Subject: 550-class nitro helicopter kit

Hello,

Our customers are club pilots who fly hard aerobatics and would sooner refuel than recharge. Please design a radio-controlled, glow-engined helicopter kit of the 550 class for them. We expect to sell about 400 a year. It is a premium kit: precision comes before cost, but tooling must suit the volume.

The buyer adds a .55 engine (0.85 N m at 17,000 rpm, 1/4-28 crankshaft), its tuned muffler, five standard servos (40 x 20 mm), a 7.4 V pack and an electronic stabiliser (36 x 34 x 14 mm). Main blades are 550 to 580 mm long and up to 55 mm wide, with 12 mm roots on M4 bolts. They weigh up to 140 g, centred 370 mm from the mast. Tail blades are 85 to 95 mm long, with 5 mm roots on M3 bolts, and weigh up to 7 g. The starter wand has a 6 mm hexagon and comes from above.

At 17,000 rpm the rotor should turn at 2,200. We need 12 degrees of collective pitch each way with 10 of cyclic on top, 150 N of lift upright or inverted, and 20 N of tail thrust. The rotor must stand still below 4,500 engine rpm. If the engine stops, it must run on freely with the tail still under control. The engine has to stay cool in a hover at 35 °C.

Without blades the machine must fit a case of 1,300 x 230 x 350 mm and weigh no more than 3.3 kg dry. It carries at least 300 ml of fuel, which attacks many plastics, and takes 150 N on its undercarriage in a heavy landing. A stripped final drive wheel must come out without splitting the frame.

We mill, turn, rout, saw and print in house, and buy in moulding, casting, sheet metal, gear cutting, heat treatment and anodising. We don't cut carbon or glass laminate, because of the dust.

Regards

**Design reasoning**

**What the numbers ask for**

- Reduction: 17,000 / 2,200 = 7.73, so the mast gets 0.85 x 7.73 = 6.57 N m, or about 6.5 after losses in the teeth.
- Blade pull: 0.14 kg x 0.37 m x (230 rad/s)² = 2,750 N on each grip.
- Tail: holding the torque takes 6.5 / 0.76 = 8.6 N, which leaves 11 N of the 20 N for turning.
- Tail power: 20 N through a 125 mm radius disc induces about 13 m/s of air. That alone takes 260 W, or 0.25 N m at 10,150 rpm, before the blades' own drag.

The largest blades reach 72 + 580 = 652 mm. With the tail shaft 760 behind the mast and 138 below the blades, the main tips pass 50 mm from the tail disc, or about 31 mm when the spindle teeters by its full 2.3 degrees.

**Layout**

The crankshaft stands upright and parallel to the mast, so plain gears join them and the wand reaches the engine from above.

| Choice | Option | At the brief's limits | Result |
|---|---|---|---|
| Reduction | One helical pair, 22:170 | 105 N on the teeth; wheel 124.6 across | Chosen |
| | Two stages of 2.78 | Wheels only 46 across, but about 300 N on the second mesh, and another shaft | Rejected |
| Tail drive | 6 mm toothed belt, quarter turn in the boom | 0.25 N m / 6.2 mm = 40 N of pull | Chosen |
| | Shaft with bevel gears | A 10 x 8 aluminium tube 700 long whirls near 52 Hz; the tail turns at 169 Hz. It needs a middle bearing and two bevel pairs | Rejected |
| Frame plates | 2 mm phenolic laminate | About 1.4 g/cm³; paper or cotton based, so no carbon or glass is cut | Chosen |
| | 2 mm aluminium | Stiffer, at nearly twice the mass | Rejected |

**From crankshaft to mast**

A two-shoe centrifugal clutch opens at idle. I estimate that it closes at 5,400 rpm and carries 3.5 N m at full speed. The pinion runs in two bearings in a block. A 3 mm deck takes pilots on this block and on the mast's block, so it sets the 69.6 mm centre distance and carries the 105 N in its own plane.

The acetal gear's hub holds two one-way bearings. The tail pulley is bolted to the mast above them, so the rotor still drives the tail when the engine stops.

The mast is 10 mm steel with a 6.5 mm bore. Torsion is 40 MPa. The gear's 3 mm cross bolt takes 6.5 N m / 10 mm = 650 N per shear face, or 94 MPa on its plain shank. Upright lift passes through the pulley into the lower mast bearing. Inverted lift passes through a collar into the upper one.

**Holding and pitching the blades**

An 8 mm spindle floats in O-rings and ties both grips together. The 2,750 N puts 109 MPa in the M4 blade bolt (double shear), about 35 MPa of tension in the grip's cheeks and 95 MPa where the bolt bears on them, 194 MPa in the M5 end screw and 90 MPa in the spindle round its thread. A thrust bearing lets each grip turn under this pull.

Three servos move the swashplate directly, at 120 degrees. A 20 mm horn swinging 40 degrees gives 12.9 mm. Collective of 14 degrees uses 5.3 and cyclic of 12 uses 7.5, so both fit together.

At 26 degrees of pitch a blade twists back with mc²/12 x ω² x sinθ cosθ = 0.74 N m, or 37 N at its 22 mm arm, which is tilted as far. The most loaded servo then sees about 27 N, or 0.55 N m. I specify servos of 0.7 N m continuous and 2 N m peak.

**Boom and tail control**

The boom is a 27 x 0.6 mm 7075 tube in two clamps. Tail thrust bends it with 20 N x 627 mm = 12.5 N m at the rear clamp: 39 MPa, and about 5 mm at the tail. The lever between the clamps puts 20 x 692 / 62 = 223 N on the rear one, so a 5 mm plate ties both clamps to the frames.

A pushrod works a forked bellcrank, which pushes the slider's ring above and below the shaft so that it doesn't cock. Full pitch asks an estimated 60 N. At 56 degrees of horn that is 60 x 10.5 x cos 56° = 0.35 N m. The worst place is near 45 degrees, where the force is still about 51 N and the lever longer: 51 x 10.5 x cos 45° = 0.38 N m. A servo of 0.35 N m continuous could hold that only briefly and, overheated, would lose the tail. The cyclic servos' margin asks 0.38 x 0.7 / 0.55 = 0.48, so I specify a tail servo of 0.5 N m continuous and 1.4 N m peak.

**Cooling, fuel and landing**

A 47 mm fan on the crankshaft blows through a scroll over head and fins, because a hover brings no airflow. The tank steps down under the mast and holds 345 ml.

If one landing bow takes the whole 150 N, each foot sees 75 N, 71 mm outside the cross bar. Over a section of 20 x 5.15 mm that makes 60 MPa.

With a full tank and blades, I estimate the centre of gravity about 18 mm behind the mast and 150 mm above the ground. The rear feet touch down 60 mm behind the mast, so the machine tips back only beyond atan(42 / 150) = 16 degrees. Feet 27 mm further forward would leave 15 mm, or 6 degrees, and it could tip back with its rotors turning.

**Materials and processes at 400 a year**

| Pieces | Material | Process and what it asks |
|---|---|---|
| Frames, deck, trays, swash guide, fin | Phenolic laminate | Routed; flat, with rounded inside corners |
| Cross bars | 6061-T6 | Sawn, drilled, tapped |
| Mast block, rotor hub, grips, tail case, bellcrank | 7075-T6 | Milled |
| Clutch block, engine mount, boom clamps and plate | 6061-T6 | Milled |
| Fan hub, bell, gear hub | 7075-T6 | Turned |
| Pulleys, idlers, collar | 6061-T6 | Turned; grooves milled |
| Mast, spindle, tail shaft | 42CrMo4 | Turned, hardened, ground |
| Clutch | 42CrMo4 | Turned; slits wide enough for a 2 mm end mill; spring-tempered, as its webs see 630 MPa |
| Pinion | 16MnCr5 | Turned, hobbed, case-hardened |
| Main gear | Acetal | Turned, hobbed |
| Landing bows, fan | PA6-GF30 | Injection moulded, with draft |
| Driver and tail links, rod guide | PA6 | Injection moulded |
| Shroud halves, gear guards, canopy clip | PA12 | Powder printed; no moulds for large pieces that differ from left to right |
| Tank; canopy | HDPE; PP | Blow moulded; both bear the fuel |
| Boom; skids | 7075-T6; 6061-T6 tube | Sawn and drilled; bent |

Bearings, one-way bearings, belt, ball links, the cut carbon pushrod, O-rings and screws are bought. The brief names nobody for grinding or tube bending, so a supplier for each must be found.

**Wiring and hoses**

One 7.4 V rail feeds the stabiliser, which powers the servos. All five stalled draw 3 x 2.6 + 2.1 + 0.7 = 10.6 A, against a 15 A switch. Two 5 A supply leads would fall 0.6 A short, so a third joins them by a Y-lead at the right servo's socket. The buyer adds the electronics, so the kit's instructions must call for this lead, for 0.7 N m from the cyclic servos and for the tail servo's 0.5 N m. Leads are clipped along the frames. Muffler pressure feeds the tank, and fuel passes a filter on its way to the carburettor.

**Building it and changing the gear**

The belt is threaded through boom and tail case first. Groups are then screwed to the left upper frame, the mast is passed through pulley and gear, and the boom is drawn back to tension the belt. The right frames close over these groups, the gear guards are screwed on, and the engine rises from below onto the starter shaft.

The gear's rim lies below the canopy's edge and stands about 6 mm beyond its widest point, where it could catch fingers. A guard on each side therefore covers it above, below and round the teeth. Two screws hold each guard, and also the clutch block and the lower idler bar behind the frame. With one guard off and the mast drawn out, the main gear leaves sideways between upper and lower frame.

**Check against the brief**

| Target | Result | Verdict |
|---|---|---|
| 2,200 rpm | 17,000 x 22/170 = 2,200 | Met |
| 12° collective plus 10° cyclic | 14° plus 12° | Met |
| Blade roots and wand | Slots of 12 and 5 mm; 6 mm hexagon | Met in nominal size; the slots need a plus tolerance |
| Pull of 140 g and 7 g blades | 2,750 N; about 610 N at the tail | Not shown; thrust bearings' ratings and screws' fatigue to be worked out |
| 150 N lift, both ways | Screwed and bolted upright; inverted, the collar holds by friction | To be tested |
| 20 N tail thrust | Boom at 39 MPa; 7075-T6 bears about 160 in fatigue | Boom met; clamps, plate and thrust to be tested |
| Still below 4,500 rpm | Closes at about 5,400 | To be tested |
| Runs on with tail control | One-way bearings below the tail pulley | Met |
| Cool in a hover at 35 °C | About 10 l/s estimated | To be tested |
| 1,300 x 230 x 350 mm | 1,148 x 206 x 315 | Met |
| 3.3 kg dry | Budget 2.64 kg; likely nearer 2.98 kg | To be weighed |
| 300 ml fuel | 345 ml | Met |
| 150 N landing | 60 MPa in the bow | To be tested |
| Wheel out, frame whole | Leaves sideways, with one guard off; radius 62.3 mm, frames open to 63 | Met |
| 400 a year, premium | At least seven moulds | Not costed; needs mould quotes, set against the volume |

Weak spots that stay open:

- Laminate plates and an aluminium boom need bracing, which explains part of the mass above budget.
- One acetal tooth carrying all the load would see about 36 MPa, so the gear is a wear part. Its life when warm must be worked out before release; if that is short, the gear must be wider.
- The starter's one-way bearing is rated at 1.76 N m, against an estimated 1.6 to crank. That is too close for an estimate: unless the measured torque is clearly lower, bearing and shaft must go up a size.

design.py (build123d, millimetres) builds the pieces and their assembly, and ends with product, the parts list, where each made piece names the folder of its shop programs. Its other words: bodies: what moves as one, the first standing still; joins: how the copies of a body hold; joints: a tree, each at 0 in the pose drawn; loops: pins that close a linkage; couples: gears, screws, belts and cables; cables: drawn only; order: each copy with the way it comes from, and how far; show: about six seconds of the product at work; yearly: how many are made in a year; spec: the ratings, loads, sizes and flows of such a product; drives: what moves each axis; tools: tool points with their payload. Part 1 of 5:

FILE: design.py
"""A 550-class nitro helicopter with a flybarless head and a belt-driven tail, without blades.

The nose points to -x, the mast stands at x = y = 0, and the skids rest on z = 0.
"""

import functools
import math
from bisect import bisect
from collections import namedtuple
from itertools import accumulate

from build123d import *


X, Y, Z = Vector(1, 0, 0), Vector(0, 1, 0), Vector(0, 0, 1)
ACROSS = Plane(origin=(0, 0, 0), x_dir=X, z_dir=-Y)  # u is x, v is z
SIDES = (1, -1)  # right, left
BASE = (Align.CENTER, Align.CENTER, Align.MIN)
PITCH = {2: 0.4, 2.5: 0.45, 3: 0.5, 4: 0.7, 5: 0.8}  # metric coarse threads
CLEAR, SETTING_HOLE = {2: 2.2, 2.5: 2.7, 3: 3.2}, 3.6  # close clearance holes, and those in which the engine finds its place on the starter shaft
EDGE, MOUTH = 0.3, 0.2  # lead-in chamfers on turned and bored seats, and on reamed holes
TIGHT, CUP_TIGHT, SLIP = 0.01, 0.02, 0.03  # interference of a ball bearing's ring, and of a drawn cup in aluminium; the play of a pilot
DRAFT, SLIGHT_DRAFT, SHUT_OFF = 1, 0.7, 4  # the last where the steel of one mould half shuts on the other
PLATE = 2  # frame plates

# A hole: kind is drill, flat, sink, ream or tap; depth is that of its full diameter or its thread.
Bore = namedtuple("Bore", "kind d at along depth through", defaults=(False,))


def at(point, z_dir=Z, x_dir=None):
    """The place whose origin is point and whose z axis is z_dir."""
    return Plane(Vector(point), x_dir=x_dir, z_dir=z_dir).location


def polar(radius, angle, z=0):
    return Vector(radius * math.cos(math.radians(angle)), radius * math.sin(math.radians(angle)), z)


def steps(z, *stages, inside=False, edge=EDGE):
    """A turned outline [(diameter, z)] from z upward through stages (diameter, top), or (diameter, diameter at the top, top) for a cone, with its corners chamfered."""
    way, points = -1 if inside else 1, []
    for k, stage in enumerate(stages):
        low, high, top = stage[0], stage[-2], stage[-1]
        below = way * (low - stages[k - 1][-2]) if k else 9
        above = way * (high - stages[k + 1][0]) if k + 1 < len(stages) else 9
        first, last = (min(edge, step / 4, (top - z) / 4) * (step > 0 and low == high > 0) for step in (below, above))
        points += [(low - 2 * way * first, z), (low, z + first), (high, top - last), (high - 2 * way * last, top)]
        z = top
    return [p for k, p in enumerate(points) if k == 0 or p != points[k - 1]]


def housing(bearing, tight=TIGHT):
    """The diameter of the seat for a bearing's outer ring."""
    return round(bearing[1] - tight, 2)


def journal(bearing):
    """The diameter of the seat on which a bearing's inner ring is pressed."""
    return round(bearing[0] + TIGHT, 2)


def both_ways(points):
    """A whole outline from the half of it that lies at positive second coordinates."""
    return [*points, *[(p[0], -p[1], *p[2:]) for p in reversed(points) if p[1]]]


def swapped(corners):
    return [(v, u, *rest) for u, v, *rest in corners]


def rectangle(length, width, radius=0, centre=(0, 0)):
    return [(centre[0] + i * length / 2, centre[1] + j * width / 2, radius) for i, j in ((-1, -1), (1, -1), (1, 1), (-1, 1))]


def plate_holes(d, places, thickness=PLATE):
    return [Bore("drill", d, (u, v, thickness), -Z, thickness, True) for u, v in places]


def dowel_holes(places):
    """Seats for the dowels that locate a block in both upper frames; places are (x, z)."""
    return [Bore("ream", DOWEL_D - TIGHT, (x, side * UPPER_IN, z), -side * Y, DOWEL_DEPTH) for x, z in places for side in SIDES]


def end_holes(half_length, places, depth=7):
    """M3 threads in both ends of a piece that lies between the frames; places are (x, z)."""
    return [Bore("tap", 3, (x, side * half_length, z), -side * Y, depth) for x, z in places for side in SIDES]


# ---------------------------------------------------------------- main axes
MODULE, HELIX, PRESSURE_ANGLE, BACKLASH = 0.7, 15, 20, 0.1  # both wheels are thinned, as the acetal gear grows by 0.2 in radius when warm
GEAR_TEETH, PINION_TEETH = 170, 22
ENGINE_X = -(GEAR_TEETH + PINION_TEETH) * MODULE / math.cos(math.radians(HELIX)) / 2
TAIL_X, TAIL_ROTOR_Y = 760, 54
CYLINDER_Z, GEAR_Z, BOOM_Z, SWASH_Z, SPINDLE_Z = 57, 147.5, 166, 259, 304  # heights
MAST_D, SPINDLE_D, TAIL_SHAFT_D, BOOM_D = 10, 8, 5, 27
UPPER_IN = 24  # half the gap between the upper frames
LOWER_IN = UPPER_IN + PLATE  # the lower frames lap outside the upper ones
LOWER_OUT = LOWER_IN + PLATE

# ---------------------------------------------------------------- bought units
# Ball bearings: bore, outside, width, and a flange's diameter and thickness
MAST_BEARING, PINION_BEARING, STARTER_BEARING = (10, 19, 5, 21, 1), (10, 19, 5), (6, 10, 3)
GRIP_BEARING, GRIP_THRUST, SWASH_BEARING = (8, 14, 4), (8, 14, 4), (30, 37, 4)
SMALL_BEARING, LINK_BEARING, SLIDER_BEARING = (3, 7, 3, 8.1, 0.8), (3, 6, 2.5, 7.2, 0.6), (7, 11, 3, 12.2, 0.6)
TAIL_BEARING, TAIL_GRIP_BEARING, TAIL_THRUST = (5, 10, 4, 11.6, 0.8), (5, 10, 4), (5, 10, 4)
GEAR_BEARING, ROTOR_FREEWHEEL, STARTER_FREEWHEEL = (12, 18, 4, 19.5, 0.8), (12, 18, 16), (6, 10, 12)
SWASH_BALL_D, SWASH_BALL_W, SWASH_BALL_BORE, SWASH_RACE_D, SWASH_RACE_W = 16, 9, 10.05, 19, 6  # its bore is sold as 10 E10, to slide on a ground shaft
SHIM, KEEPER_OUT = 0.5, 1.9  # a keeper screw stands so far outside the bearing that its washer holds
DOWEL_D, DOWEL_L = 2, 6
DOWEL_DEPTH = DOWEL_L - PLATE
BOLT_D, BOLT_THREAD = 3, 6.5  # the cross bolts in the mast are threaded at their ends only, so that the plain shank takes the shear
BALL_D, BALL_REACH, BALL_THREAD = 4.72, 5, 3.5  # link ball: seat to centre, and its M2.5 shank
GUIDE_PIN_D, GUIDE_PIN_L = 3, 16  # the rear ball runs on into the guide

# Standard servo: the ears' underside is z = 0, the output is the z axis, and the case's long end points to -x
SERVO_L, SERVO_W, SERVO_UP, SERVO_DOWN, SERVO_AXIS = 40.4, 20, 10, 26.7, 10.1
SERVO_EARS, SERVO_EAR_T, SERVO_HOLES_L, SERVO_HOLES_W = 54.5, 2.5, 49.5, 10
SERVO_MID = SERVO_AXIS - SERVO_L / 2
SERVO_HOLES = [(SERVO_MID + i * SERVO_HOLES_L / 2, j * SERVO_HOLES_W / 2) for i in SIDES for j in SIDES]
SERVO_HOLE_D, EYELET_D, EYELET_FLANGE = 4.5, 6.5, 0.5  # flanged eyelets centre the screws in the ears' open holes
HORN_LOW, HORN_TOP, HORN_LONG, HORN_SHORT, HORN_TAIL = 13.6, 16.6, 20, 13, 10.5
SPLINE_D = 5.9  # 25-tooth spline, drawn plain
MOUNT_SIZE = (7, 18, 20)  # blocks under the ears of the tail and throttle servos
MOUNT_HOLES = [Bore("tap", 2.5, (0, side * SERVO_HOLES_W / 2, z), way * Z, 7) for side in SIDES for z, way in ((0, 1), (MOUNT_SIZE[2], -1))]

# Glow engine, about the point where crankshaft and cylinder meet
CASE_D, BACKPLATE_Z, DRIVE_FACE_Z, CRANK_END_Z, CRANK_THREAD = 31, -23, 48, 62.5, 6.35  # 1/4-28 UNF
LUG_T, LUG_BORE, LUG_HOLES = 5, 3.4, [(y, z) for y in (19, -19) for z in (8.75, -8.75)]
PORT_X, PORT_Y, PORT_BOLT_Z, PORT_BOLT_SEAT = -38, -21, 14, 13
CARB_X, CARB_Z, HEAD_D, FUEL_INLET = -24.5, 31, 43, Vector(-14.5, 13, 33)
THROTTLE_RANGE = 37.5

# Tuned muffler, along x
MUFFLER_Y, MUFFLER_D, MUFFLER_FRONT, MUFFLER_REAR, MUFFLER_DOME = -70, 42, -178, 61, 10
OUTLET_D, OUTLET_END, MUFFLER_BANDS, MUFFLER_BOSS_Y, MUFFLER_NIPPLE_X, MUFFLER_NIPPLE_Z = 14, 81.5, (-80, 25), -96, -46.5, 7
FILTER_AT, FILTER_ANGLE, FILTER_D, FILTER_L, FILTER_PORT, HOSE_D = (-47, 61, 112), -14, 9, 24, 4.5, 4.5

# ---------------------------------------------------------------- bearing and servo block
DECK_Z, DECK_T, PILOT_D = 171, 3, 24  # bosses on this block and on the clutch block stand in the deck, which so sets the gears' mesh
BLOCK_Z, BLOCK_PLATE, BLOCK_BOSS = DECK_Z + DECK_T, 8, DECK_T - MAST_BEARING[4]
BLOCK_H = SERVO_HOLES_L + BLOCK_PLATE
SWASH_R, PITCH_R, SWASH_ARMS = 36, 22, (0, 120, 240)
CYCLIC_Z = BLOCK_Z + BLOCK_H / 2 + SERVO_MID  # the servos' outputs
FRONT_SERVO_X = -SWASH_R / 2 + BALL_REACH - HORN_LOW
FRONT_SERVO_Y, REAR_SERVO_X, REAR_SERVO_Y = 13, 22, BALL_REACH - HORN_LOW
BLOCK_FRONT, BLOCK_SEAT = FRONT_SERVO_X + SERVO_EAR_T, REAR_SERVO_Y + SERVO_EAR_T
PILLAR_FRONT, PILLAR_REAR, PILLAR_IN, PILLAR_R, BLOCK_NOSE = -7, 9, 19, 5.5, 21  # the nose is narrow, to let the horns by
BLOCK_OUTLINE = [(BLOCK_FRONT, -BLOCK_NOSE, 1), (PILLAR_FRONT, -BLOCK_NOSE, 1.6), (PILLAR_FRONT, -UPPER_IN, 0), (10.5, -UPPER_IN, 1), (10.5, BLOCK_SEAT, 1.6), (31, BLOCK_SEAT, 1), (31, 4, 2), (10.5, 12, 4),
                 (10.5, UPPER_IN, 1), (PILLAR_FRONT, UPPER_IN, 0), (PILLAR_FRONT, BLOCK_NOSE, 1.6), (BLOCK_FRONT, BLOCK_NOSE, 1)]
BLOCK_LEVELS = (BLOCK_PLATE / 2, BLOCK_H - BLOCK_PLATE / 2)
BLOCK_SCREWS, BLOCK_DOWELS = [(x, z) for z in BLOCK_LEVELS for x in (-3, 6)], [(1.5, z) for z in (10, BLOCK_H - 10)]
BLOCK_DECK_SCREWS = [(-12, 15), (-12, -15), (REAR_SERVO_X, 0)]
REAR_SERVO_SCREWS = [(REAR_SERVO_X + j * SERVO_HOLES_W / 2, z) for j in SIDES for z in BLOCK_LEVELS]
BLOCK_HOLES = [*end_holes(UPPER_IN, BLOCK_SCREWS), *dowel_holes(BLOCK_DOWELS), *[Bore("tap", 3, (x, y, 0), Z, 5.8) for x, y in BLOCK_DECK_SCREWS],
               *[Bore("tap", 2.5, (BLOCK_FRONT, side * FRONT_SERVO_Y + j * SERVO_HOLES_W / 2, z), X, 6.5) for side in SIDES for j in SIDES for z in BLOCK_LEVELS],
               *[Bore("tap", 2.5, (x, BLOCK_SEAT, z), Y, 6.5) for x, z in REAR_SERVO_SCREWS]]

# ---------------------------------------------------------------- mast and main drive
MAST_Z, MAST_L, MAST_BORE, SLEEVE_BOLT_Z, PULLEY_BOLT_Z, HEAD_BOLT_Z = 103, 194, 6.5, 107.8, 157.6, 291
MAST_OUT, MAST_IN = steps(0, (MAST_D, MAST_L), edge=0.5), [(MAST_BORE, 0), (MAST_BORE, MAST_L)]
MAST_HOLES = [Bore("ream", BOLT_D, (0, MAST_D / 2, z - MAST_Z), -Y, MAST_D, True) for z in (SLEEVE_BOLT_Z, PULLEY_BOLT_Z, HEAD_BOLT_Z)]
COLLAR_Z = BLOCK_Z + BLOCK_H + MAST_BEARING[4]
COLLAR_D, COLLAR_H, COLLAR_SCREW_Z, COLLAR_WAYS = 18, 6, 3.4, (X, Y)  # screws at a right angle draw the mast against the bore
COLLAR_OUT, COLLAR_IN = steps(0, (12.5, 0.7), (COLLAR_D, COLLAR_H)), steps(0, (MAST_D, COLLAR_H), inside=True)
COLLAR_HOLES = [Bore("tap", 3, way * COLLAR_D / 2 + Z * COLLAR_SCREW_Z, -way, 4.5, True) for way in COLLAR_WAYS]
DISTANCE_L = 7  # the rings between the pinion's bearings, and between the front pulley and the mast's lower bearing
DISTANCE_OUT, DISTANCE_IN = steps(0, (12.5, DISTANCE_L), edge=0.2), [(MAST_D + 0.05, 0), (MAST_D + 0.05, DISTANCE_L)]
# The gear's hub runs on a flanged bearing at each end; the two one-way clutches between them carry torque only, 12 N m each.
GEAR_STACK = list(accumulate([112, GEAR_BEARING[2] + 0.5, ROTOR_FREEWHEEL[2], ROTOR_FREEWHEEL[2] + 0.5, GEAR_BEARING[2]]))
GEAR_PLAY = 0.3  # the hub's end play between the sleeve's shoulder and the pulley
SLEEVE_Z, SLEEVE_BOSS_D, SLEEVE_FLATS, GEAR_SHOULDER_D = MAST_Z + 1, 17.5, 15, 13.5
SLEEVE_SEAT, SLEEVE_L = GEAR_STACK[0] - SLEEVE_Z, GEAR_STACK[-1] - 0.2 - SLEEVE_Z
SLEEVE_OUT = steps(0, (SLEEVE_BOSS_D, SLEEVE_SEAT - 0.5), (GEAR_SHOULDER_D, SLEEVE_SEAT), (ROTOR_FREEWHEEL[0], SLEEVE_L), edge=0.2)
SLEEVE_IN = steps(0, (MAST_D, SLEEVE_L), inside=True, edge=0.2)
SLEEVE_HOLES = [Bore("ream", BOLT_D, (0, SLEEVE_FLATS / 2, SLEEVE_BOLT_Z - SLEEVE_Z), -Y, SLEEVE_FLATS, True)]
GEAR_HUB_Z, GEAR_HUB_D, GEAR_FLANGE_D, GEAR_FLANGE_T = GEAR_STACK[0] + GEAR_BEARING[4], 24, 48, 4
GEAR_HUB_L = GEAR_STACK[-1] - GEAR_BEARING[4] - GEAR_HUB_Z
# At 6.5 N m the helix pushes the gear's rim down with 28 N, by 0.35 when cold and 0.5 when warm; the bell lies 2.5 below it.
GEAR_W, GEAR_WEB, GEAR_RIM_R, GEAR_BOLT_R, GEAR_WINDOW_R, GEAR_WINDOW_D, GEAR_SPOKES = 9, 6, 56, 20, 40.5, 26, 6
GEAR_SEAT = GEAR_Z - GEAR_WEB / 2 - GEAR_HUB_Z
GEAR_HUB_OUT = steps(0, (GEAR_HUB_D, GEAR_SEAT - GEAR_FLANGE_T), (GEAR_FLANGE_D, GEAR_SEAT), (GEAR_HUB_D, GEAR_HUB_L))
GEAR_BEARING_SEAT, FREEWHEEL_SEAT, GEAR_SEAT_L = housing(GEAR_BEARING), housing(ROTOR_FREEWHEEL, CUP_TIGHT), GEAR_BEARING[2] - GEAR_BEARING[4]
GEAR_HUB_END = [(GEAR_BEARING_SEAT + 2 * MOUTH, 0), (GEAR_BEARING_SEAT, MOUTH), (GEAR_BEARING_SEAT, GEAR_SEAT_L), (FREEWHEEL_SEAT, GEAR_SEAT_L + EDGE)]
GEAR_HUB_IN = [*GEAR_HUB_END, *[(d, GEAR_HUB_L - z) for d, z in reversed(GEAR_HUB_END)]]
GEAR_BOLTS = [polar(GEAR_BOLT_R, 30 + 360 * k / GEAR_SPOKES) for k in range(GEAR_SPOKES)]
GEAR_HUB_HOLES = [Bore("tap", 3, p + Z * GEAR_SEAT, -Z, GEAR_FLANGE_T, True) for p in GEAR_BOLTS]
GEAR_HOLES = [Bore("drill", CLEAR[3], p + Z * (GEAR_W + GEAR_WEB) / 2, -Z, GEAR_WEB, True) for p in GEAR_BOLTS]

# Tail belt: 3 mm round teeth, 6 wide
BELT_PITCH, BELT_W, BELT_T, BELT_LAND, GROOVE_W, GROOVE_DEPTH, PULLEY_FACE = 3, 6, 1.2, 0.38, 2, 1.3, 7.4
FRONT_TEETH, TAIL_TEETH = 60, 13
FRONT_PULLEY_R, TAIL_PULLEY_R = (teeth * BELT_PITCH / 2 / math.pi - BELT_LAND for teeth in (FRONT_TEETH, TAIL_TEETH))
PULLEY_Z, PULLEY_NOSE, PULLEY_HUB_D, PULLEY_FLATS, PULLEY_RIM_D, PULLEY_WINDOW_R, PULLEY_WINDOW_D = GEAR_STACK[-1] + GEAR_PLAY, 0.6, 21, 19, 50, 17, 12
PULLEY_SEAT, PULLEY_FLOOR = BOOM_Z - PULLEY_FACE / 2 - PULLEY_Z, DECK_Z - SHIM - DISTANCE_L - PULLEY_Z
PULLEY_TOP, PULLEY_UNDER = PULLEY_SEAT + PULLEY_FACE, PULLEY_SEAT - 1
PULLEY_OUT = steps(0, (GEAR_SHOULDER_D, PULLEY_NOSE), (PULLEY_HUB_D, PULLEY_UNDER), (60, PULLEY_SEAT), (2 * FRONT_PULLEY_R, PULLEY_TOP), edge=0.2)
PULLEY_IN = steps(0, (MAST_D, PULLEY_FLOOR), (PULLEY_RIM_D, PULLEY_TOP), inside=True)
PULLEY_HOLES = [Bore("ream", BOLT_D, (0, PULLEY_FLATS / 2, PULLEY_BOLT_Z - PULLEY_Z), -Y, PULLEY_FLATS, True)]
IDLER_X, IDLER_Y, IDLER_D, IDLER_H = 48.5, 15.2, 14, 9
IDLER_OUT = steps(0, (17, (IDLER_H - PULLEY_FACE) / 2), (IDLER_D, (IDLER_H + PULLEY_FACE) / 2), (17, IDLER_H), edge=0)
SMALL_FLANGE, FLANGE_ROOM = SMALL_BEARING[4], SMALL_BEARING[3] + 0.2
IDLER_IN = steps(0, (FLANGE_ROOM, SMALL_FLANGE), (housing(SMALL_BEARING), IDLER_H - SMALL_FLANGE), (FLANGE_ROOM, IDLER_H), inside=True, edge=0.15)
IDLER_BAR, IDLER_BAR_X, IDLER_PIN_L, IDLER_PIN_DEPTH = (10, 6), 50.5, 20, 3.8  # blind holes keep the pins in
IDLER_BAR_Z = [BLOCK_Z + IDLER_BAR[1] / 2, BOOM_Z - IDLER_H / 2 - SHIM - IDLER_BAR[1] / 2]  # the upper bar lies on the deck
IDLER_SCREW_X = IDLER_BAR_X + 2.2
IDLER_BAR_HOLES = [*end_holes(UPPER_IN, [(IDLER_SCREW_X - IDLER_BAR_X, 0)]), *[Bore("ream", SMALL_BEARING[0] - TIGHT, (IDLER_X - IDLER_BAR_X, side * IDLER_Y, IDLER_BAR[1] / 2), -Z, IDLER_PIN_DEPTH) for side in SIDES]]

# ---------------------------------------------------------------- fan, clutch and starter
FAN_D, FAN_DISC, FAN_BLADES, FAN_BLADE_T, FAN_BLADE_H, FAN_BLADE_LEAN, FAN_EYE_R = 47, 2, 12, 1.5, 12, -20, 16.5
FAN_HUB_Z, FAN_HUB_L, FAN_HUB_D, FAN_FLANGE_D, FAN_FLANGE_T, NUT_SEAT = CYLINDER_Z + DRIVE_FACE_Z, 23, 20, 30, 4.5, 8
CONE_D, CONE_TIP_D, CONE_L = 17, 15.5, 2.5
FAN_HUB_OUT = steps(0, (FAN_HUB_D, FAN_DISC), (FAN_FLANGE_D, FAN_DISC + FAN_FLANGE_T), (FAN_HUB_D, FAN_HUB_L - FAN_FLANGE_T), (FAN_FLANGE_D, FAN_HUB_L))  # the air comes in round its waist
FAN_HUB_IN = steps(0, (6.4, NUT_SEAT), (CONE_TIP_D, FAN_HUB_L - CONE_L), (CONE_TIP_D, CONE_D, FAN_HUB_L), inside=True)
FAN_SCREW_R, CLUTCH_SCREW_R = 12.6, 12
FAN_HUB_HOLES = [*[Bore("tap", 3, (side * CLUTCH_SCREW_R, 0, FAN_HUB_L), -Z, FAN_FLANGE_T, True) for side in SIDES],
                 *[Bore("tap", 2.5, (0, side * FAN_SCREW_R, FAN_DISC), Z, FAN_FLANGE_T, True) for side in SIDES]]
# The starter shaft runs in three bearings: in the clutch block, in the pinion and in the clutch. It so centres the clutch in the bell.
CLUTCH_Z, CLUTCH_D, CLUTCH_H, CLUTCH_NOSE_D, CLUTCH_NOSE, STARTER_ROOM = FAN_HUB_Z + FAN_HUB_L, 36, 7, 13.5, -9.5, 8.5
CLUTCH_FLOOR = CLUTCH_NOSE + 1  # the HF0612 one-way bearing stands on it, below the ball bearing
CLUTCH_OUT = steps(CLUTCH_NOSE, (CLUTCH_NOSE_D, -CONE_L), (CONE_TIP_D, CONE_D, 0), (CLUTCH_D, CLUTCH_H))
CLUTCH_IN = steps(CLUTCH_NOSE, (STARTER_ROOM, CLUTCH_FLOOR), (housing(STARTER_FREEWHEEL), CLUTCH_H), inside=True)
# Each shoe weighs 11 g and hangs on a spring-tempered web of 1: they close their gap at about 5400 rpm, at 630 MPa, and carry 3.5 N m at 17000.
SLIT_Y, SLIT_END, SLIT_W = 8, 13.8, 2  # the shoes are freed by an end mill, not by wire
CLUTCH_SCREW_SEAT = 3.5
CLUTCH_HOLES = [hole for side in SIDES for hole in (Bore("drill", CLEAR[3], (side * CLUTCH_SCREW_R, 0, CLUTCH_H), -Z, CLUTCH_H, True), Bore("flat", 6, (side * CLUTCH_SCREW_R, 0, CLUTCH_H), -Z, CLUTCH_H - CLUTCH_SCREW_SEAT))]
BELL_Z, BELL_D, BELL_H, BELL_DEPTH, LINER_D, SHOE_GAP = CLUTCH_Z - 0.5, 42, 13, 8, 39, 0.2
PINION_THREAD, PINION_THREAD_PITCH = 14, 1
BELL_OUT = steps(0, (BELL_D, BELL_DEPTH + 1.5), (BELL_D, 18, BELL_H))
BELL_IN = steps(0, (LINER_D, BELL_DEPTH), (PINION_THREAD, BELL_H), inside=True)
LINER_OUT, LINER_IN = steps(0, (LINER_D - 0.06, BELL_DEPTH)), steps(0, (CLUTCH_D + 2 * SHOE_GAP, BELL_DEPTH), inside=True)
PINION_Z, PINION_W, PINION_SHOULDER, PINION_SPAN = BELL_Z + BELL_H, 13.5, 15.5, PINION_BEARING[2] + DISTANCE_L
PINION_L = PINION_SHOULDER + PINION_SPAN + PINION_BEARING[2]
GEAR_TIP_D, PINION_TIP_D = (MODULE * (teeth / math.cos(math.radians(HELIX)) + 2) for teeth in (GEAR_TEETH, PINION_TEETH))
PINION_THREAD_Z, PINION_RELIEF, PINION_CORE_D = BELL_DEPTH - BELL_H, 1.5, 12.5
PINION_PILOT = PINION_THREAD_Z + STARTER_BEARING[2]
PINION_OUT = steps(PINION_THREAD_Z, (PINION_THREAD, -PINION_RELIEF), (PINION_CORE_D, 0), (PINION_TIP_D, PINION_W), (PINION_CORE_D, PINION_SHOULDER), (journal(PINION_BEARING), PINION_L))
PINION_IN = [*steps(PINION_THREAD_Z, (housing(STARTER_BEARING), PINION_PILOT), inside=True, edge=0.2)[:2], (housing(STARTER_BEARING), PINION_PILOT),
             *steps(PINION_PILOT, (STARTER_ROOM, PINION_PILOT + 0.5), (6.5, PINION_L), edge=0)]
CLUTCH_BLOCK_Z, CLUTCH_BLOCK_H, CLUTCH_BLOCK_W, CLUTCH_BLOCK_ARM, CLUTCH_BLOCK_BOSS_D = PINION_Z + PINION_SHOULDER, 24, 30, 8, 28
CLUTCH_BLOCK_SEAT = DECK_Z - CLUTCH_BLOCK_Z  # the face that lies under the deck
STARTER_SEAT = CLUTCH_BLOCK_H - STARTER_BEARING[2]  # this shoulder takes the push of the starter
# The pinion's bearings are pressed on the pinion; they slide into the block, where three keeper washers hold them up.
CLUTCH_BLOCK_BORES = [(PINION_BEARING[1], PINION_L - PINION_SHOULDER), (16, STARTER_SEAT - 2), (STARTER_ROOM, CLUTCH_BLOCK_H), (housing(STARTER_BEARING), STARTER_SEAT)]
PINION_KEEPERS = [polar(PINION_BEARING[1] / 2 + KEEPER_OUT, a) for a in (60, 180, 300)]
CLUTCH_BLOCK_SCREWS, CLUTCH_DECK_Y = [(side * 10, CLUTCH_BLOCK_SEAT - CLUTCH_BLOCK_ARM / 2) for side in SIDES], 18
CLUTCH_BLOCK_HOLES = [*end_holes(UPPER_IN, CLUTCH_BLOCK_SCREWS), *[Bore("tap", 2, place, Z, 4.4) for place in PINION_KEEPERS],
                      *[Bore("tap", 3, (0, side * CLUTCH_DECK_Y, CLUTCH_BLOCK_SEAT), -Z, CLUTCH_BLOCK_ARM, True) for side in SIDES]]
# The deck ties the clutch block to the bearing block. It carries the 105 N of the mesh in its own plane, and gives 0.1 under them.
DECK_FRONT, DECK_REAR, DECK_HALF = ENGINE_X - 6, IDLER_BAR_X + IDLER_BAR[0] / 2, UPPER_IN - 0.2
DECK_OUTLINE = both_ways([(ENGINE_X + PILOT_D / 2, PILOT_D / 2, PILOT_D / 2), (DECK_FRONT, PILOT_D / 2, 1), (DECK_FRONT, DECK_HALF, 2), (DECK_REAR, DECK_HALF, 2)])
DECK_WINDOWS = [rectangle(22, 26, 4, (-38, 0))]
DECK_SCREWS = [*[Bore("sink", 3, (x, y, 0), Z, DECK_T, True) for x, y in BLOCK_DECK_SCREWS], *[Bore("sink", 3, (ENGINE_X, side * CLUTCH_DECK_Y, DECK_T), -Z, DECK_T, True) for side in SIDES]]
DECK_HOLES = [*DECK_SCREWS, *plate_holes(PILOT_D, [(0, 0)], DECK_T), *plate_holes(SMALL_BEARING[0] + 0.05, [(IDLER_X, side * IDLER_Y) for side in SIDES], DECK_T)]
STARTER_Z, STARTER_D, STARTER_L = CLUTCH_Z + CLUTCH_FLOOR + 1, 6, 69
STARTER_COLLAR = CLUTCH_BLOCK_Z + STARTER_SEAT - STARTER_Z
STARTER_OUT = steps(0, (STARTER_D, STARTER_COLLAR - 1.5), (7.5, STARTER_COLLAR), (STARTER_D, STARTER_L))
COUPLING_Z, COUPLING_D, COUPLING_L, HEX_AF, HEX_DEPTH, COUPLING_SCREW_Z = CLUTCH_BLOCK_Z + STARTER_SEAT + STARTER_BEARING[2], 12, 21, 6, 8, 6
FLAT_DEPTH, FLAT_L = 0.5, 4.5
COUPLING_OUT, COUPLING_IN = steps(0, (7.5, 1.5), (COUPLING_D, COUPLING_L)), [(STARTER_D, 0), (STARTER_D, COUPLING_L)]
COUPLING_HOLES = [Bore("tap", 3, (COUPLING_D / 2, 0, COUPLING_SCREW_Z), -X, 3.6, True)]
MOUNT_DEPTH, MOUNT_LOW, MOUNT_HIGH, LUG_SCREW_SEAT = 20, -20, 14, 15  # engine mount, about the engine's origin; its screws are sunk, to let the hoses by
ENGINE_MOUNT_SCREWS = [(5.5, -16), (15.5, -16), (10.5, 0)]
ENGINE_MOUNT_HOLES = [*end_holes(LOWER_IN, ENGINE_MOUNT_SCREWS), *[hole for y, z in LUG_HOLES for hole in (Bore("drill", CLEAR[3], (MOUNT_DEPTH, y, z), -X, MOUNT_DEPTH, True),
                                                                                                           Bore("flat", 6, (MOUNT_DEPTH, y, z), -X, MOUNT_DEPTH - LUG_SCREW_SEAT))]]
# The fan draws from above and blows about 10 l/s into a scroll, which grows from a tongue on the left and stands out through the right frame.
# The duct comes down over the head and, on both sides of a pocket for the carburettor, over all the cylinder's fins.
SHROUD_WALL, SHROUD_TOP, SHROUD_FLOOR, SHROUD_FRONT, SHROUD_THROAT, SHROUD_MOUTH = 1.5, 121.5, 104.5, -147.5, -102, 38
SCROLL_REAR, SCROLL_RIGHT, SCROLL_R, SCROLL_BACK = 30, 35, 28, (-12, -27)  # about the crankshaft; it runs back into the duct between these two
TONGUE = [(ENGINE_X + x, y) for x, y in ((-31, -25), (-24, -11.5), (-20, -11.5), (0, -25))]
CARB_POCKET_X, CARB_POCKET_Y, CHUTE_END, PORT_CUT_X, PORT_CUT_Z = -118, 10, CYLINDER_Z + 29, -120, CYLINDER_Z + 23
SHROUD_INLET_D, SHROUD_FAN_D, SHROUD_BOSS_D, SHROUD_BOSS_L, SHROUD_PILOT = 41, FAN_D + 1.5, 6, 8.5, 2.3
SHROUD_SCREWS = [(-120, 113), (-134, 90), (-43.6, 113)]

# ---------------------------------------------------------------- swashplate, about its centre
SWASH_LOW, SWASH_DECK, SWASH_TOP, LUG_W = -10, -5, 3.5, 7
INNER_LUG_R, OUTER_LUG_R, INNER_BODY_D, OUTER_RING_D, OUTER_LUG_T = PITCH_R - BALL_REACH, SWASH_R - BALL_REACH, 26, 42, 4.5
INNER_OUT = steps(SWASH_LOW, (SWASH_BEARING[0], SWASH_LOW + SWASH_BEARING[2]), (32.4, SWASH_DECK + 0.5), (35.5, SWASH_TOP), edge=0.2)
INNER_IN = steps(SWASH_LOW, (21, SWASH_DECK - 1), (SWASH_RACE_D - 3 * TIGHT, SWASH_RACE_W / 2), (17.5, SWASH_TOP), inside=True)
OUTER_LIP_D, KEEPER_R, INNER_KEEPER_R, INNER_ARMS = 35.2, SWASH_BEARING[1] / 2 + KEEPER_OUT, 13, range(0, 360, 90)
KEEPERS = [*[polar(KEEPER_R, a, SWASH_LOW) for a in SWASH_ARMS], *[polar(INNER_KEEPER_R, a, SWASH_LOW) for a in INNER_ARMS]]  # washers that hold both rings of the bearing
INNER_HOLES = [*[Bore("tap", 2.5, polar(INNER_LUG_R, a), polar(-1, a), 4.3) for a in INNER_ARMS], *[Bore("tap", 2, place, Z, 4.4) for place in KEEPERS[len(SWASH_ARMS):]]]
OUTER_HOLES = [*[Bore("tap", 2.5, polar(OUTER_LUG_R, a), polar(-1, a), OUTER_LUG_T, True) for a in SWASH_ARMS], *[Bore("tap", 2, place, Z, SWASH_DECK - SWASH_LOW, True) for place in KEEPERS[:len(SWASH_ARMS)]]]
GUIDE_X, GUIDE_T, GUIDE_SLOT, GUIDE_SCREW_Y = 46, 3, 5.2, 8
GUIDE_OUTLINE = both_ways([(217, 0, 0), (217, 12, 2), (243, 12, 20), (279, 6.5, 2), (279, GUIDE_SLOT / 2, 1), (238, GUIDE_SLOT / 2, 2.5), (238, 0, 0)])  # z, y
SHOE_OUT, SHOE_IN = steps(-3.7, (8, -2.7), (5, 2.7), (8, 3.7), edge=0), steps(-3.7, (3.1, 3.7), inside=True)

# ---------------------------------------------------------------- rotor head, about the middle of the spindle
HUB_L, HUB_W, HUB_H, HUB_BEVEL, HUB_FOOT, HUB_STEM, HUB_WAIST, HUB_SLOT = 42, 19, 22, 4.5, -30, 11.5, 8, (12, 5.5)
HUB_OUTLINE = both_ways([(HUB_H / 2, 0, 0), (HUB_H / 2, HUB_L / 2, 0), (-HUB_H / 2, HUB_L / 2, 0), (-HUB_H / 2, HUB_WAIST, 3.2), (-18, HUB_WAIST, 3.2), (-21, HUB_STEM, 2), (HUB_FOOT, HUB_STEM, 2), (HUB_FOOT, 0, 0)])  # z, x
# The dampers take the drive's 190 N a side in about 0.35 of travel; the spindle teeters 2.3 degrees before a spacer meets the hub.
DAMPER_D, DAMPER_CORD, DAMPER_SEAT, DAMPER_RINGS, HUB_BORE = 11.6, 2, 14, 3, 9.5
DRIVER_X, DRIVER_Z, DRIVER_H, DRIVER_IN = 8, -26.5, 9, HUB_W / 2 + SHIM
DRIVER_OUT, DRIVER_REACH = DRIVER_IN + 2 * SMALL_BEARING[2], DRIVER_X + PITCH_R
HUB_SLIT, HUB_SLIT_L = 2.5, 12  # the driver arms' screws draw it shut, and so pinch the hub on the mast
HUB_HOLES = [Bore("ream", MAST_D, (0, 0, HUB_FOOT), Z, 24), Bore("ream", BOLT_D, (0, HUB_W / 2, HEAD_BOLT_Z - SPINDLE_Z), -Y, HUB_W, True),
             *[Bore(kind, d, (side * DRIVER_X, way * side * HUB_W / 2, DRIVER_Z), -way * side * Y, (HUB_W - HUB_SLIT) / 2, True) for side in SIDES for kind, d, way in (("drill", 3.1, 1), ("tap", 3, -1))]]
DRIVER_END = -DRIVER_REACH - DRIVER_H / 2
DRIVER_NEAR, DRIVER_FAR, DRIVER_TIP = DRIVER_IN + SMALL_FLANGE, DRIVER_OUT - SMALL_FLANGE, LINK_BEARING[2] - LINK_BEARING[4]  # its faces lie between the bearings' flanges
DRIVER_OUTLINE = [(DRIVER_H / 2, DRIVER_NEAR, 0), (DRIVER_H / 2, DRIVER_FAR, 0), (-5, DRIVER_FAR, 2), (-9, 14.5, 4), (-20.5, 14.5, 4), (-24.7, 9.5, 4), (-24.7, DRIVER_TIP, 1.6), (DRIVER_END, DRIVER_TIP, 0),
                  (DRIVER_END, -DRIVER_TIP, 0), (-21.2, -DRIVER_TIP, 3), (-21.2, 11.5, 3), (-9, 11.5, 4), (-5, DRIVER_NEAR, 2)]
DRIVER_HOLES = [Bore("ream", housing(SMALL_BEARING), (0, DRIVER_FAR, 0), -Y, DRIVER_FAR - DRIVER_NEAR, True), Bore("ream", housing(LINK_BEARING), (-DRIVER_REACH, DRIVER_TIP, 0), -Y, 2 * DRIVER_TIP, True)]
EYE_D, EYE_T, EYE_SEAT = 7.4, 2.1, 4.76
DRIVER_LINK_L, FORK_IN, FORK_OUT, FORK_T = SPINDLE_Z + DRIVER_Z - SWASH_Z, 2.9, 5, 5.6
# The driver pin is tight in the nylon fork only, and slides through both bearings, so that no pressing force passes their balls.
DRIVER_PIN_D = LINK_BEARING[0] - TIGHT  # ISO 2338, class h8
FORK_BOSS_IN, FORK_BOSS_D = LINK_BEARING[2] + 0.1, 4.4  # a boss in each cheek locates the fork on the bearings' inner rings, clear of the outer ones
DRIVER_LINK_HOLES = [Bore("ream", DRIVER_PIN_D - 5 * TIGHT, (0, FORK_OUT, 0), -Y, 2 * FORK_OUT, True)]
LINK_L, LINK_D, ROD_GAP, ROD_D, ROD_WIRE, ROD_THREAD = 14, 4.8, 7, 2.5, 2.2, 10  # a ball link's length from its eye, and where the rod ends in it
LINK_HOLES = [Bore("tap", ROD_D, (LINK_L, 0, 0), -X, 8)]
PITCH_ROD_L, SERVO_ROD_L = SPINDLE_Z - SWASH_Z - 2 * ROD_GAP, 52
GRIP_ROOT, GRIP_FORK, GRIP_END, BLADE_BOLT_R, BLADE_ROOT = 22, 46, 79.5, 72, 12  # for 550 to 580 blades on M4 bolts
GRIP_W, GRIP_H, GRIP_PAD, GRIP_SLOT_R, GRIP_SLOT = 17, 21, 11.2, 56.5, (17, 6)
# A radial bearing sits on each side of the grip's web, 15 apart: lift at 5 g and full torque put 280 N on the outer one, which bears 390.
GRIP_WEB, GRIP_BORE, GRIP_WASHER = 11, 9.5, 1  # the stack in each grip
GRIP_STACK = list(accumulate([GRIP_ROOT, GRIP_BEARING[2], GRIP_WEB, GRIP_BEARING[2], GRIP_WASHER, GRIP_THRUST[2]]))
GRIP_OUT = steps(GRIP_ROOT, (18, 24, 24.5), (24, 37), (24, 23, 40), (23, GRIP_END))
GRIP_IN = steps(GRIP_ROOT, (housing(GRIP_BEARING), GRIP_STACK[1]), (GRIP_BORE, GRIP_STACK[2]), (housing(GRIP_BEARING), GRIP_END), inside=True)
GRIP_PLAN = [(-9, GRIP_ROOT - 1, 0), (GRIP_PAD, GRIP_ROOT - 1, 0), (GRIP_PAD, 37, 0), (GRIP_W / 2, 41, 4), (GRIP_W / 2, GRIP_END, 8), (-GRIP_W / 2, GRIP_END, 8), (-GRIP_W / 2, 41, 4), (-9, 37, 0)]  # y, z
ARM_GROOVE, ARM_SEAT = 7, GRIP_PAD - 1.5  # the pitch arm is keyed in a groove, whose flanks take the link's force
ARM_PLAY = 0.12  # more than the two milled widths scatter, and less than the screws have in their holes
ARM_SCREWS, ARM_FOOT, ARM_H = (28.6, 34.6), 5.5, ARM_GROOVE - ARM_PLAY
GRIP_HOLES = [Bore("drill", 4.1, (GRIP_H / 2, 0, BLADE_BOLT_R), -X, GRIP_H, True), *[Bore("tap", 2.5, (0, ARM_SEAT, z), -Y, ARM_SEAT - GRIP_BORE / 2 + 0.2, True) for z in ARM_SCREWS]]
ARM_TOP = ARM_SEAT + ARM_FOOT
ARM_OUTLINE = [(-38, ARM_SEAT, 0.5), (-24.5, ARM_SEAT, 1), (-12, PITCH_R - 3.5, 4), (-BALL_REACH, PITCH_R - 3.5, 1), (-BALL_REACH, PITCH_R + 4, 1), (-10, PITCH_R + 4, 3), (-24.4, 18, 1), (-24.4, ARM_TOP, 1.6), (-38, ARM_TOP, 1)]
ARM_HOLES = [Bore("tap", 2.5, (-BALL_REACH, PITCH_R, 0), -X, 4.3), *[Bore("drill", CLEAR[2.5], (-r, ARM_TOP, 0), -Y, ARM_FOOT, True) for r in ARM_SCREWS]]
SPINDLE_END = GRIP_STACK[-1]
SPINDLE_OUT = steps(-SPINDLE_END, (SPINDLE_D, SPINDLE_END))
SPINDLE_HOLES = [Bore("tap", 5, (0, 0, side * SPINDLE_END), -side * Z, 10.5) for side in SIDES]
GRIP_WASHER_OUT, GRIP_WASHER_IN = steps(0, (13.9, GRIP_WASHER), edge=0.1), [(11.5, 0), (11.5, GRIP_WASHER)]
DAMPER_END = DAMPER_SEAT + DAMPER_RINGS * DAMPER_CORD
SPACER_L = GRIP_ROOT - DAMPER_END
SPACER_OUT, SPACER_IN = steps(0, (9.8, SPACER_L), edge=0.1), [(8.1, 0), (8.1, SPACER_L)]

# ---------------------------------------------------------------- boom and tail, about the tail shaft
BOOM_FRONT, BOOM_END, BOOM_BORE = 63, 735, 25.8  # it slides 2 back and 5 forward in its clamps to fit and tension the belt
CASE_FRONT, CASE_REAR, CASE_W, CASE_WALL, CASE_H, CASE_BORE, SPIGOT_L, CASE_FLANGE = BOOM_END - TAIL_X, 16, 27, 3, 22, 19, 15, 2
SPIGOT_D, CASE_BORE_L = BOOM_BORE - 0.2, 9
BOOM_SCREWS, TAIL_RISE = (724, 731.5), CASE_H / 2
BOOM_HOLES = [Bore("drill", CLEAR[2.5], (x - BOOM_FRONT, side * BOOM_D / 2, 0), -side * Y, 2, True) for x in BOOM_SCREWS for side in SIDES]
# The bellcrank is a fork on two lugs of the case. It pushes the slider's ring above and below the shaft, so that the slider doesn't cock.
CRANK_X, CRANK_Y, CRANK_ARM, CRANK_T, CRANK_LUG_T = -18, 28, 18, 4.4, 5
CRANK_IN = TAIL_RISE + SHIM + SMALL_FLANGE
CRANK_OUT = CRANK_IN + CRANK_T
CASE_OUTLINE = [(CASE_FRONT, -CASE_W / 2, 0), (CASE_REAR, -CASE_W / 2, 6.5), (CASE_REAR, CASE_W / 2, 6.5), (CASE_FRONT, CASE_W / 2, 0)]
CASE_WINDOW = [(CASE_FRONT + 2.5, CASE_WALL - CASE_W / 2, 9), (CASE_REAR - 1.8, CASE_WALL - CASE_W / 2, 4.5), (CASE_REAR - 1.8, CASE_W / 2 - CASE_WALL, 4.5), (CASE_FRONT + 2.5, CASE_W / 2 - CASE_WALL, 9)]
CASE_LUG = [(CRANK_X - 3.5, 12, 0), (CRANK_X + 9, 12, 0), (CRANK_X + 3.5, 22, 4), (CRANK_X + 3.5, CRANK_Y + 3.5, 3.4), (CRANK_X - 3.5, CRANK_Y + 3.5, 3.4)]
FIN_SCREWS, FIN_T = [(-8.5, 4), (8.5, 4), (0, -8.2)], 1.5
CASE_HOLES = [Bore("ream", housing(TAIL_BEARING), (0, CASE_W / 2, 0), -Y, CASE_W, True), *[Bore("tap", 3, (CRANK_X, CRANK_Y, side * TAIL_RISE), -side * Z, CRANK_LUG_T, True) for side in SIDES],
              *[Bore("tap", 2.5, (x, -CASE_W / 2, z), Y, CASE_WALL + 0.5, True) for x, z in FIN_SCREWS],
              *[Bore("tap", 2.5, (x - TAIL_X, side * SPIGOT_D / 2, 0), -side * Y, 3.6, True) for x in BOOM_SCREWS for side in SIDES]]
FIN_OUTLINE = [(-14, -14, 10), (-14, 14, 10), (56, 68, 6), (80, 70, 3), (22, 2, 14), (85.5, -134, 4), (62, -130, 8)]
FIN_WINDOWS = [[(11, -27, 2.5), (23, -27, 2.5), (63, -112, 2)], [(9, 21, 2.5), (25, 19, 2.5), (58, 60, 2)]]
SHAFT_LEFT, SHAFT_RIGHT = -CASE_W / 2 + 0.2, 62
TAIL_SHAFT_OUT = steps(SHAFT_LEFT, (TAIL_SHAFT_D, SHAFT_RIGHT))
TAIL_GAP = CASE_W / 2 - CASE_WALL - TAIL_BEARING[4]  # half the room between the bearings
TAIL_FLANGE_D, TAIL_FLANGE_T, TAIL_PULLEY_HUB_D, TAIL_SPIGOT_D, TAIL_SPIGOT_L, PULLEY_SCREW_Y = 17, 0.8, 11, 7.5, 2.2, -6.9
TAIL_PULLEY_OUT = steps(-TAIL_GAP, (6.6, 0.4 - TAIL_GAP), (TAIL_PULLEY_HUB_D, -PULLEY_FACE / 2 - TAIL_FLANGE_T), (TAIL_FLANGE_D, -PULLEY_FACE / 2), (2 * TAIL_PULLEY_R, PULLEY_FACE / 2), (TAIL_SPIGOT_D + 0.03, PULLEY_FACE / 2 + TAIL_SPIGOT_L), edge=0.15)
TAIL_RELIEF_D = 5.1  # the bore is clear of the shaft where the flange is pressed on
TAIL_PULLEY_IN = steps(-TAIL_GAP, (TAIL_SHAFT_D, PULLEY_FACE / 2 - 0.2), (TAIL_SHAFT_D, TAIL_RELIEF_D, PULLEY_FACE / 2), (TAIL_RELIEF_D, PULLEY_FACE / 2 + TAIL_SPIGOT_L), edge=0)
TAIL_PULLEY_HOLES = [Bore("tap", 3, (TAIL_PULLEY_HUB_D / 2, 0, PULLEY_SCREW_Y), -X, 3.6, True)]
TAIL_FLANGE_OUT = steps(PULLEY_FACE / 2, (TAIL_FLANGE_D, PULLEY_FACE / 2 + TAIL_FLANGE_T), (TAIL_PULLEY_HUB_D, TAIL_GAP - 0.4), (6.6, TAIL_GAP), edge=0.15)
TAIL_FLANGE_IN = steps(PULLEY_FACE / 2, (TAIL_SPIGOT_D, PULLEY_FACE / 2 + TAIL_SPIGOT_L + 0.3), (TAIL_RELIEF_D, TAIL_GAP), inside=True)
TAIL_HUB_D, TAIL_HUB_W, TAIL_HUB_H, TAIL_GRIP_LIP, TAIL_WASHER = 17, 10, 9, 6, 0.5
TAIL_STACK = list(accumulate([TAIL_GRIP_LIP, TAIL_GRIP_BEARING[2], TAIL_GRIP_BEARING[2], TAIL_WASHER, TAIL_THRUST[2]]))
TAIL_HUB_OUT = steps(-TAIL_STACK[-1], (5, -TAIL_GRIP_LIP), (6.6, -TAIL_HUB_H / 2), (TAIL_HUB_D, TAIL_HUB_H / 2), (6.6, TAIL_GRIP_LIP), (5, TAIL_STACK[-1]), edge=0.2)
TAIL_HUB_ENDS = [Bore("tap", 3, (0, 0, side * TAIL_STACK[-1]), -side * Z, 6.5) for side in SIDES]
TAIL_HUB_HOLES = [Bore("ream", TAIL_SHAFT_D, (0, TAIL_HUB_D / 2, 0), -Y, TAIL_HUB_D, True), Bore("tap", 3, (TAIL_HUB_W / 2, 0, 0), -X, 3.1, True)]
TAIL_GRIP_D, TAIL_GRIP_FORK, TAIL_GRIP_END, TAIL_BOLT_R, TAIL_ROOT, TAIL_ARM_R, TAIL_ARM_T = 14, 22, 35, 30, 5, 15, 4  # for 85 to 95 blades on M3 bolts
TAIL_GRIP_BORE, TAIL_ARM_OUTLINE = 8.5, both_ways([(0, 5, 0), (-TAIL_ARM_R - 2.8, 2.5, 2.4)])
TAIL_GRIP_HOLES = [Bore("tap", 2.5, (-TAIL_ARM_R, 0, BALL_REACH + TAIL_ARM_T), -Z, TAIL_ARM_T, True), Bore("drill", 3.1, (0, TAIL_GRIP_D / 2, TAIL_BOLT_R), -Y, TAIL_GRIP_D, True)]
RING_W, RING_D, RING_SEAT = 2 * SLIDER_BEARING[2], 14.5, CRANK_IN + CRANK_T / 2 - BALL_REACH
RING_BODY = RING_W - 2 * SLIDER_BEARING[4]  # between the bearings' flanges
RING_LUG, RING_KEEL = both_ways([(4.5, 5.5), (RING_SEAT, 2.8)]), both_ways([(0, RING_D / 2, 0), (-11, RING_D / 2, 3)])
CRANK_PIN_D, CRANK_PIN_L = 2, 8
RING_SLOT, RING_SLOT_FLOOR = CRANK_PIN_D + 0.05, -7.4  # for the lower arm's pin
RING_HOLES = [Bore("tap", 2.5, (RING_SEAT, 0, 0), -X, 4.3, True)]
YOKE_Y, YOKE_L, YOKE_H, YOKE_R, YOKE_PIN_Y, YOKE_TIP_H, YOKE_SLOT, YOKE_PIN_D = CRANK_Y + RING_W / 2 + SHIM, 5, 10, 12, 8.5, 6, 2.3, 2
YOKE_OUTLINE = both_ways([(0, 0, 0), (0, 6, 4), (4, 12.5, 6), (YOKE_PIN_Y + 2.4, YOKE_R + 3.2, 2.2), (YOKE_PIN_Y + 2.4, YOKE_R - 2, 2), (YOKE_L, 7, 3), (YOKE_L, 0, 0)])  # y, x
YOKE_BOSS = 5.5

YOKE_HOLES = [Bore("ream", SLIDER_BEARING[0] - 3 * TIGHT, (0, 0, 0), Y, YOKE_L, True), *[Bore("ream", YOKE_PIN_D - TIGHT, (side * YOKE_R, YOKE_PIN_Y, YOKE_TIP_H / 2), -Z, YOKE_TIP_H, True) for side in SIDES]]
SLIDER_OUT = steps(CRANK_Y - RING_W / 2 - 1, (8.4, CRANK_Y - RING_W / 2), (SLIDER_BEARING[0], YOKE_Y + YOKE_L), edge=0.2)
SLIDER_IN = [(TAIL_SHAFT_D + 0.05, SLIDER_OUT[0][1]), (TAIL_SHAFT_D + 0.05, SLIDER_OUT[-1][1])]
TAIL_LINK_L = math.hypot(TAIL_ARM_R - YOKE_R, TAIL_ROTOR_Y - YOKE_Y - YOKE_PIN_Y)
TAIL_LINK_HOLES = plate_holes(YOKE_PIN_D + 0.1, [(TAIL_LINK_L, 0)], EYE_T)
CRANK_BACK, CRANK_SWING = 4.2, 30  # the fork's back stands so far from the pivot, and is turned by its swing to clear the lugs; it stands 3 proud of the arms' corner
CRANK_FINGER = [(-CRANK_X + 4, -4, 3.9), (-CRANK_X + 4, 4, 3.9), (0, 5, 5), (-4.8, 6.8, 3), (-8.3, 0.7, 3)]
CRANK_OUTLINE = [*CRANK_FINGER, (-4.5, -4.3, 4.2), (-3.4, -CRANK_ARM - 3.2, 3), (2.6, -CRANK_ARM - 3.2, 3), (12, -4.6, 4.5)]
CRANK_LOWER = [*CRANK_FINGER, (-3.6, -5.5, 3)]
CRANK_HOLES = [*[Bore("ream", housing(SMALL_BEARING), (0, 0, side * CRANK_OUT), -side * Z, CRANK_T, True) for side in SIDES], Bore("ream", 4.8, (-CRANK_X, 0, CRANK_OUT), -Z, CRANK_T, True),
               Bore("ream", CRANK_PIN_D - TIGHT, (-CRANK_X, 0, -CRANK_OUT), Z, CRANK_T, True), Bore("tap", 2.5, (0, -CRANK_ARM, CRANK_OUT), -Z, CRANK_T, True)]
# From 35 N the pushrod leans on its guide, which shortens it by a hundredth; it then buckles at 130 N, twice the 60 N that full pitch asks.
PUSHROD_D, PUSHROD_BORE = 4, 2
ROD_END_W, ROD_END_L, ROD_END_GAP, ROD_END_BORE, ROD_STUD_L = 6, 18, 17, 11, 16  # the gap is from the ball
TAIL_SERVO_X, TAIL_SERVO_Y, TAIL_SERVO_Z = 88, MOUNT_SIZE[2] - UPPER_IN, 203.5
PUSHROD_ENDS = Vector(TAIL_SERVO_X, TAIL_SERVO_Y + HORN_TOP + BALL_REACH, TAIL_SERVO_Z - HORN_TAIL), Vector(TAIL_X + CRANK_X, CRANK_Y - CRANK_ARM, BOOM_Z + CRANK_OUT + BALL_REACH)
PUSHROD_INSET = ROD_END_GAP + ROD_END_L - ROD_END_BORE + 1
PUSHROD_L = (PUSHROD_ENDS[1] - PUSHROD_ENDS[0]).length - 2 * PUSHROD_INSET
ROD_END_TOP, ROD_END_PINCH, ROD_END_SLIT, ROD_END_SLIT_Z = 7.4, Vector(0, 4.4, 14.5), 1.5, 8.5
ROD_END_OUTLINE = swapped(both_ways([(-ROD_END_W / 2, ROD_END_W / 2, 2.8), (ROD_END_TOP, ROD_END_W / 2, 0.5)]))
ROD_END_HOLES = [Bore("ream", PUSHROD_D, Z * ROD_END_L, -Z, ROD_END_BORE), Bore("tap", ROD_D, (0, 0, 0), Z, ROD_END_L - ROD_END_BORE - 0.6, True),
                 *[Bore(kind, 2, ROD_END_PINCH + side * X * ROD_END_W / 2, -side * X, (ROD_END_W - ROD_END_SLIT) / 2, True) for kind, side in (("sink", 1), ("tap", -1))]]
ROD_GUIDE_X, ROD_GUIDE_W, ROD_GUIDE_WALL, ROD_GUIDE_EYE = 384, 9, 1.4, 7
ROD_GUIDE_GAP, ROD_GUIDE_LUG, ROD_GUIDE_PINCH = 3, 4, Vector(0, -18, ROD_GUIDE_W / 2)  # the pinch screw lies under the boom
ROD_GUIDE_END = ROD_GUIDE_PINCH.Y - 3  # the lugs end here, and lean as the mould's shut-off across their gap does
ROD_GUIDE_HOLES = [Bore("drill", CLEAR[2], ROD_GUIDE_PINCH + X * (ROD_GUIDE_LUG + 0.1), -X, 2 * ROD_GUIDE_LUG + 0.2, True)]
ROD_AT_GUIDE = PUSHROD_ENDS[0] + (PUSHROD_ENDS[1] - PUSHROD_ENDS[0]) * (ROD_GUIDE_X - TAIL_SERVO_X) / (TAIL_X + CRANK_X - TAIL_SERVO_X)
ROD_GUIDE_CENTRE = Vector(ROD_AT_GUIDE.Y + 0.5, ROD_AT_GUIDE.Z - BOOM_Z + 1.2, 0)  # of the eye, in the middle of the rod's sway
ROD_GUIDE_LEAN = 2 * ROD_GUIDE_W * math.tan(math.radians(SLIGHT_DRAFT))
CLAMP_X, CLAMP_T, CLAMP_SCREWS, PINCH_Z, CLAMP_LUG, CLAMP_SLIT = (68, 130), 6, [(0, 12), (0, -10)], -19.5, 6, 1.5
CLAMP_TOP, CLAMP_PLATE_Y = 17, 11.5
CLAMP_OUTLINE = both_ways([(CLAMP_TOP, 0, 0), (CLAMP_TOP, UPPER_IN, 1), (7.5, UPPER_IN, 1), (7.5, 18, 2.5), (-5.5, 18, 2.5), (-5.5, UPPER_IN, 1), (-14.5, UPPER_IN, 1), (-14.5, 12, 3), (-16, CLAMP_LUG, 1.6), (-23.5, CLAMP_LUG, 2), (-23.5, 0, 0)])  # z, y
CLAMP_HOLES = [*end_holes(UPPER_IN, CLAMP_SCREWS), *[Bore("tap", 3, (0, side * CLAMP_PLATE_Y, CLAMP_TOP), -Z, 5.8) for side in SIDES],
               Bore("tap", 3, (0, -CLAMP_LUG, PINCH_Z), Y, CLAMP_LUG - CLAMP_SLIT / 2, True), Bore("drill", CLEAR[3], (0, CLAMP_LUG, PINCH_Z), -Y, CLAMP_LUG - CLAMP_SLIT / 2, True)]
# The boom plate lies on both clamps and between the frames. The tail's thrust puts 220 N sideways on the rear clamp, and 15 MPa in this plate.
BOOM_PLATE_Z, BOOM_PLATE_T, BOOM_PLATE_ENDS = BOOM_Z + CLAMP_TOP, 5, (CLAMP_X[0] - CLAMP_T / 2 - 1.5, CLAMP_X[1] + CLAMP_T / 2 + 1.5)  # it lies under the canopy
BOOM_PLATE_OUTLINE = both_ways([(BOOM_PLATE_ENDS[0], UPPER_IN, 1), (110.5, UPPER_IN, 1), (112, 13.5, 3), (124, 13.5, 3), (126.5, 16, 2), (BOOM_PLATE_ENDS[1], 16, 2)])
BOOM_PLATE_WINDOWS = [rectangle(28, 26, 4, (89, 0)), rectangle(14, 13, 4, (117, 0))]
BOOM_PLATE_SCREWS, BOOM_PLATE_DOWELS = ([(x, BOOM_PLATE_T / 2) for x in places] for places in ((76, 107), (83, 100)))
BOOM_PLATE_SINKS = [Bore("sink", 3, (x, side * CLAMP_PLATE_Y, BOOM_PLATE_T), -Z, BOOM_PLATE_T, True) for x in CLAMP_X for side in SIDES]
BOOM_PLATE_HOLES = [*BOOM_PLATE_SINKS, *end_holes(UPPER_IN, BOOM_PLATE_SCREWS), *dowel_holes(BOOM_PLATE_DOWELS)]
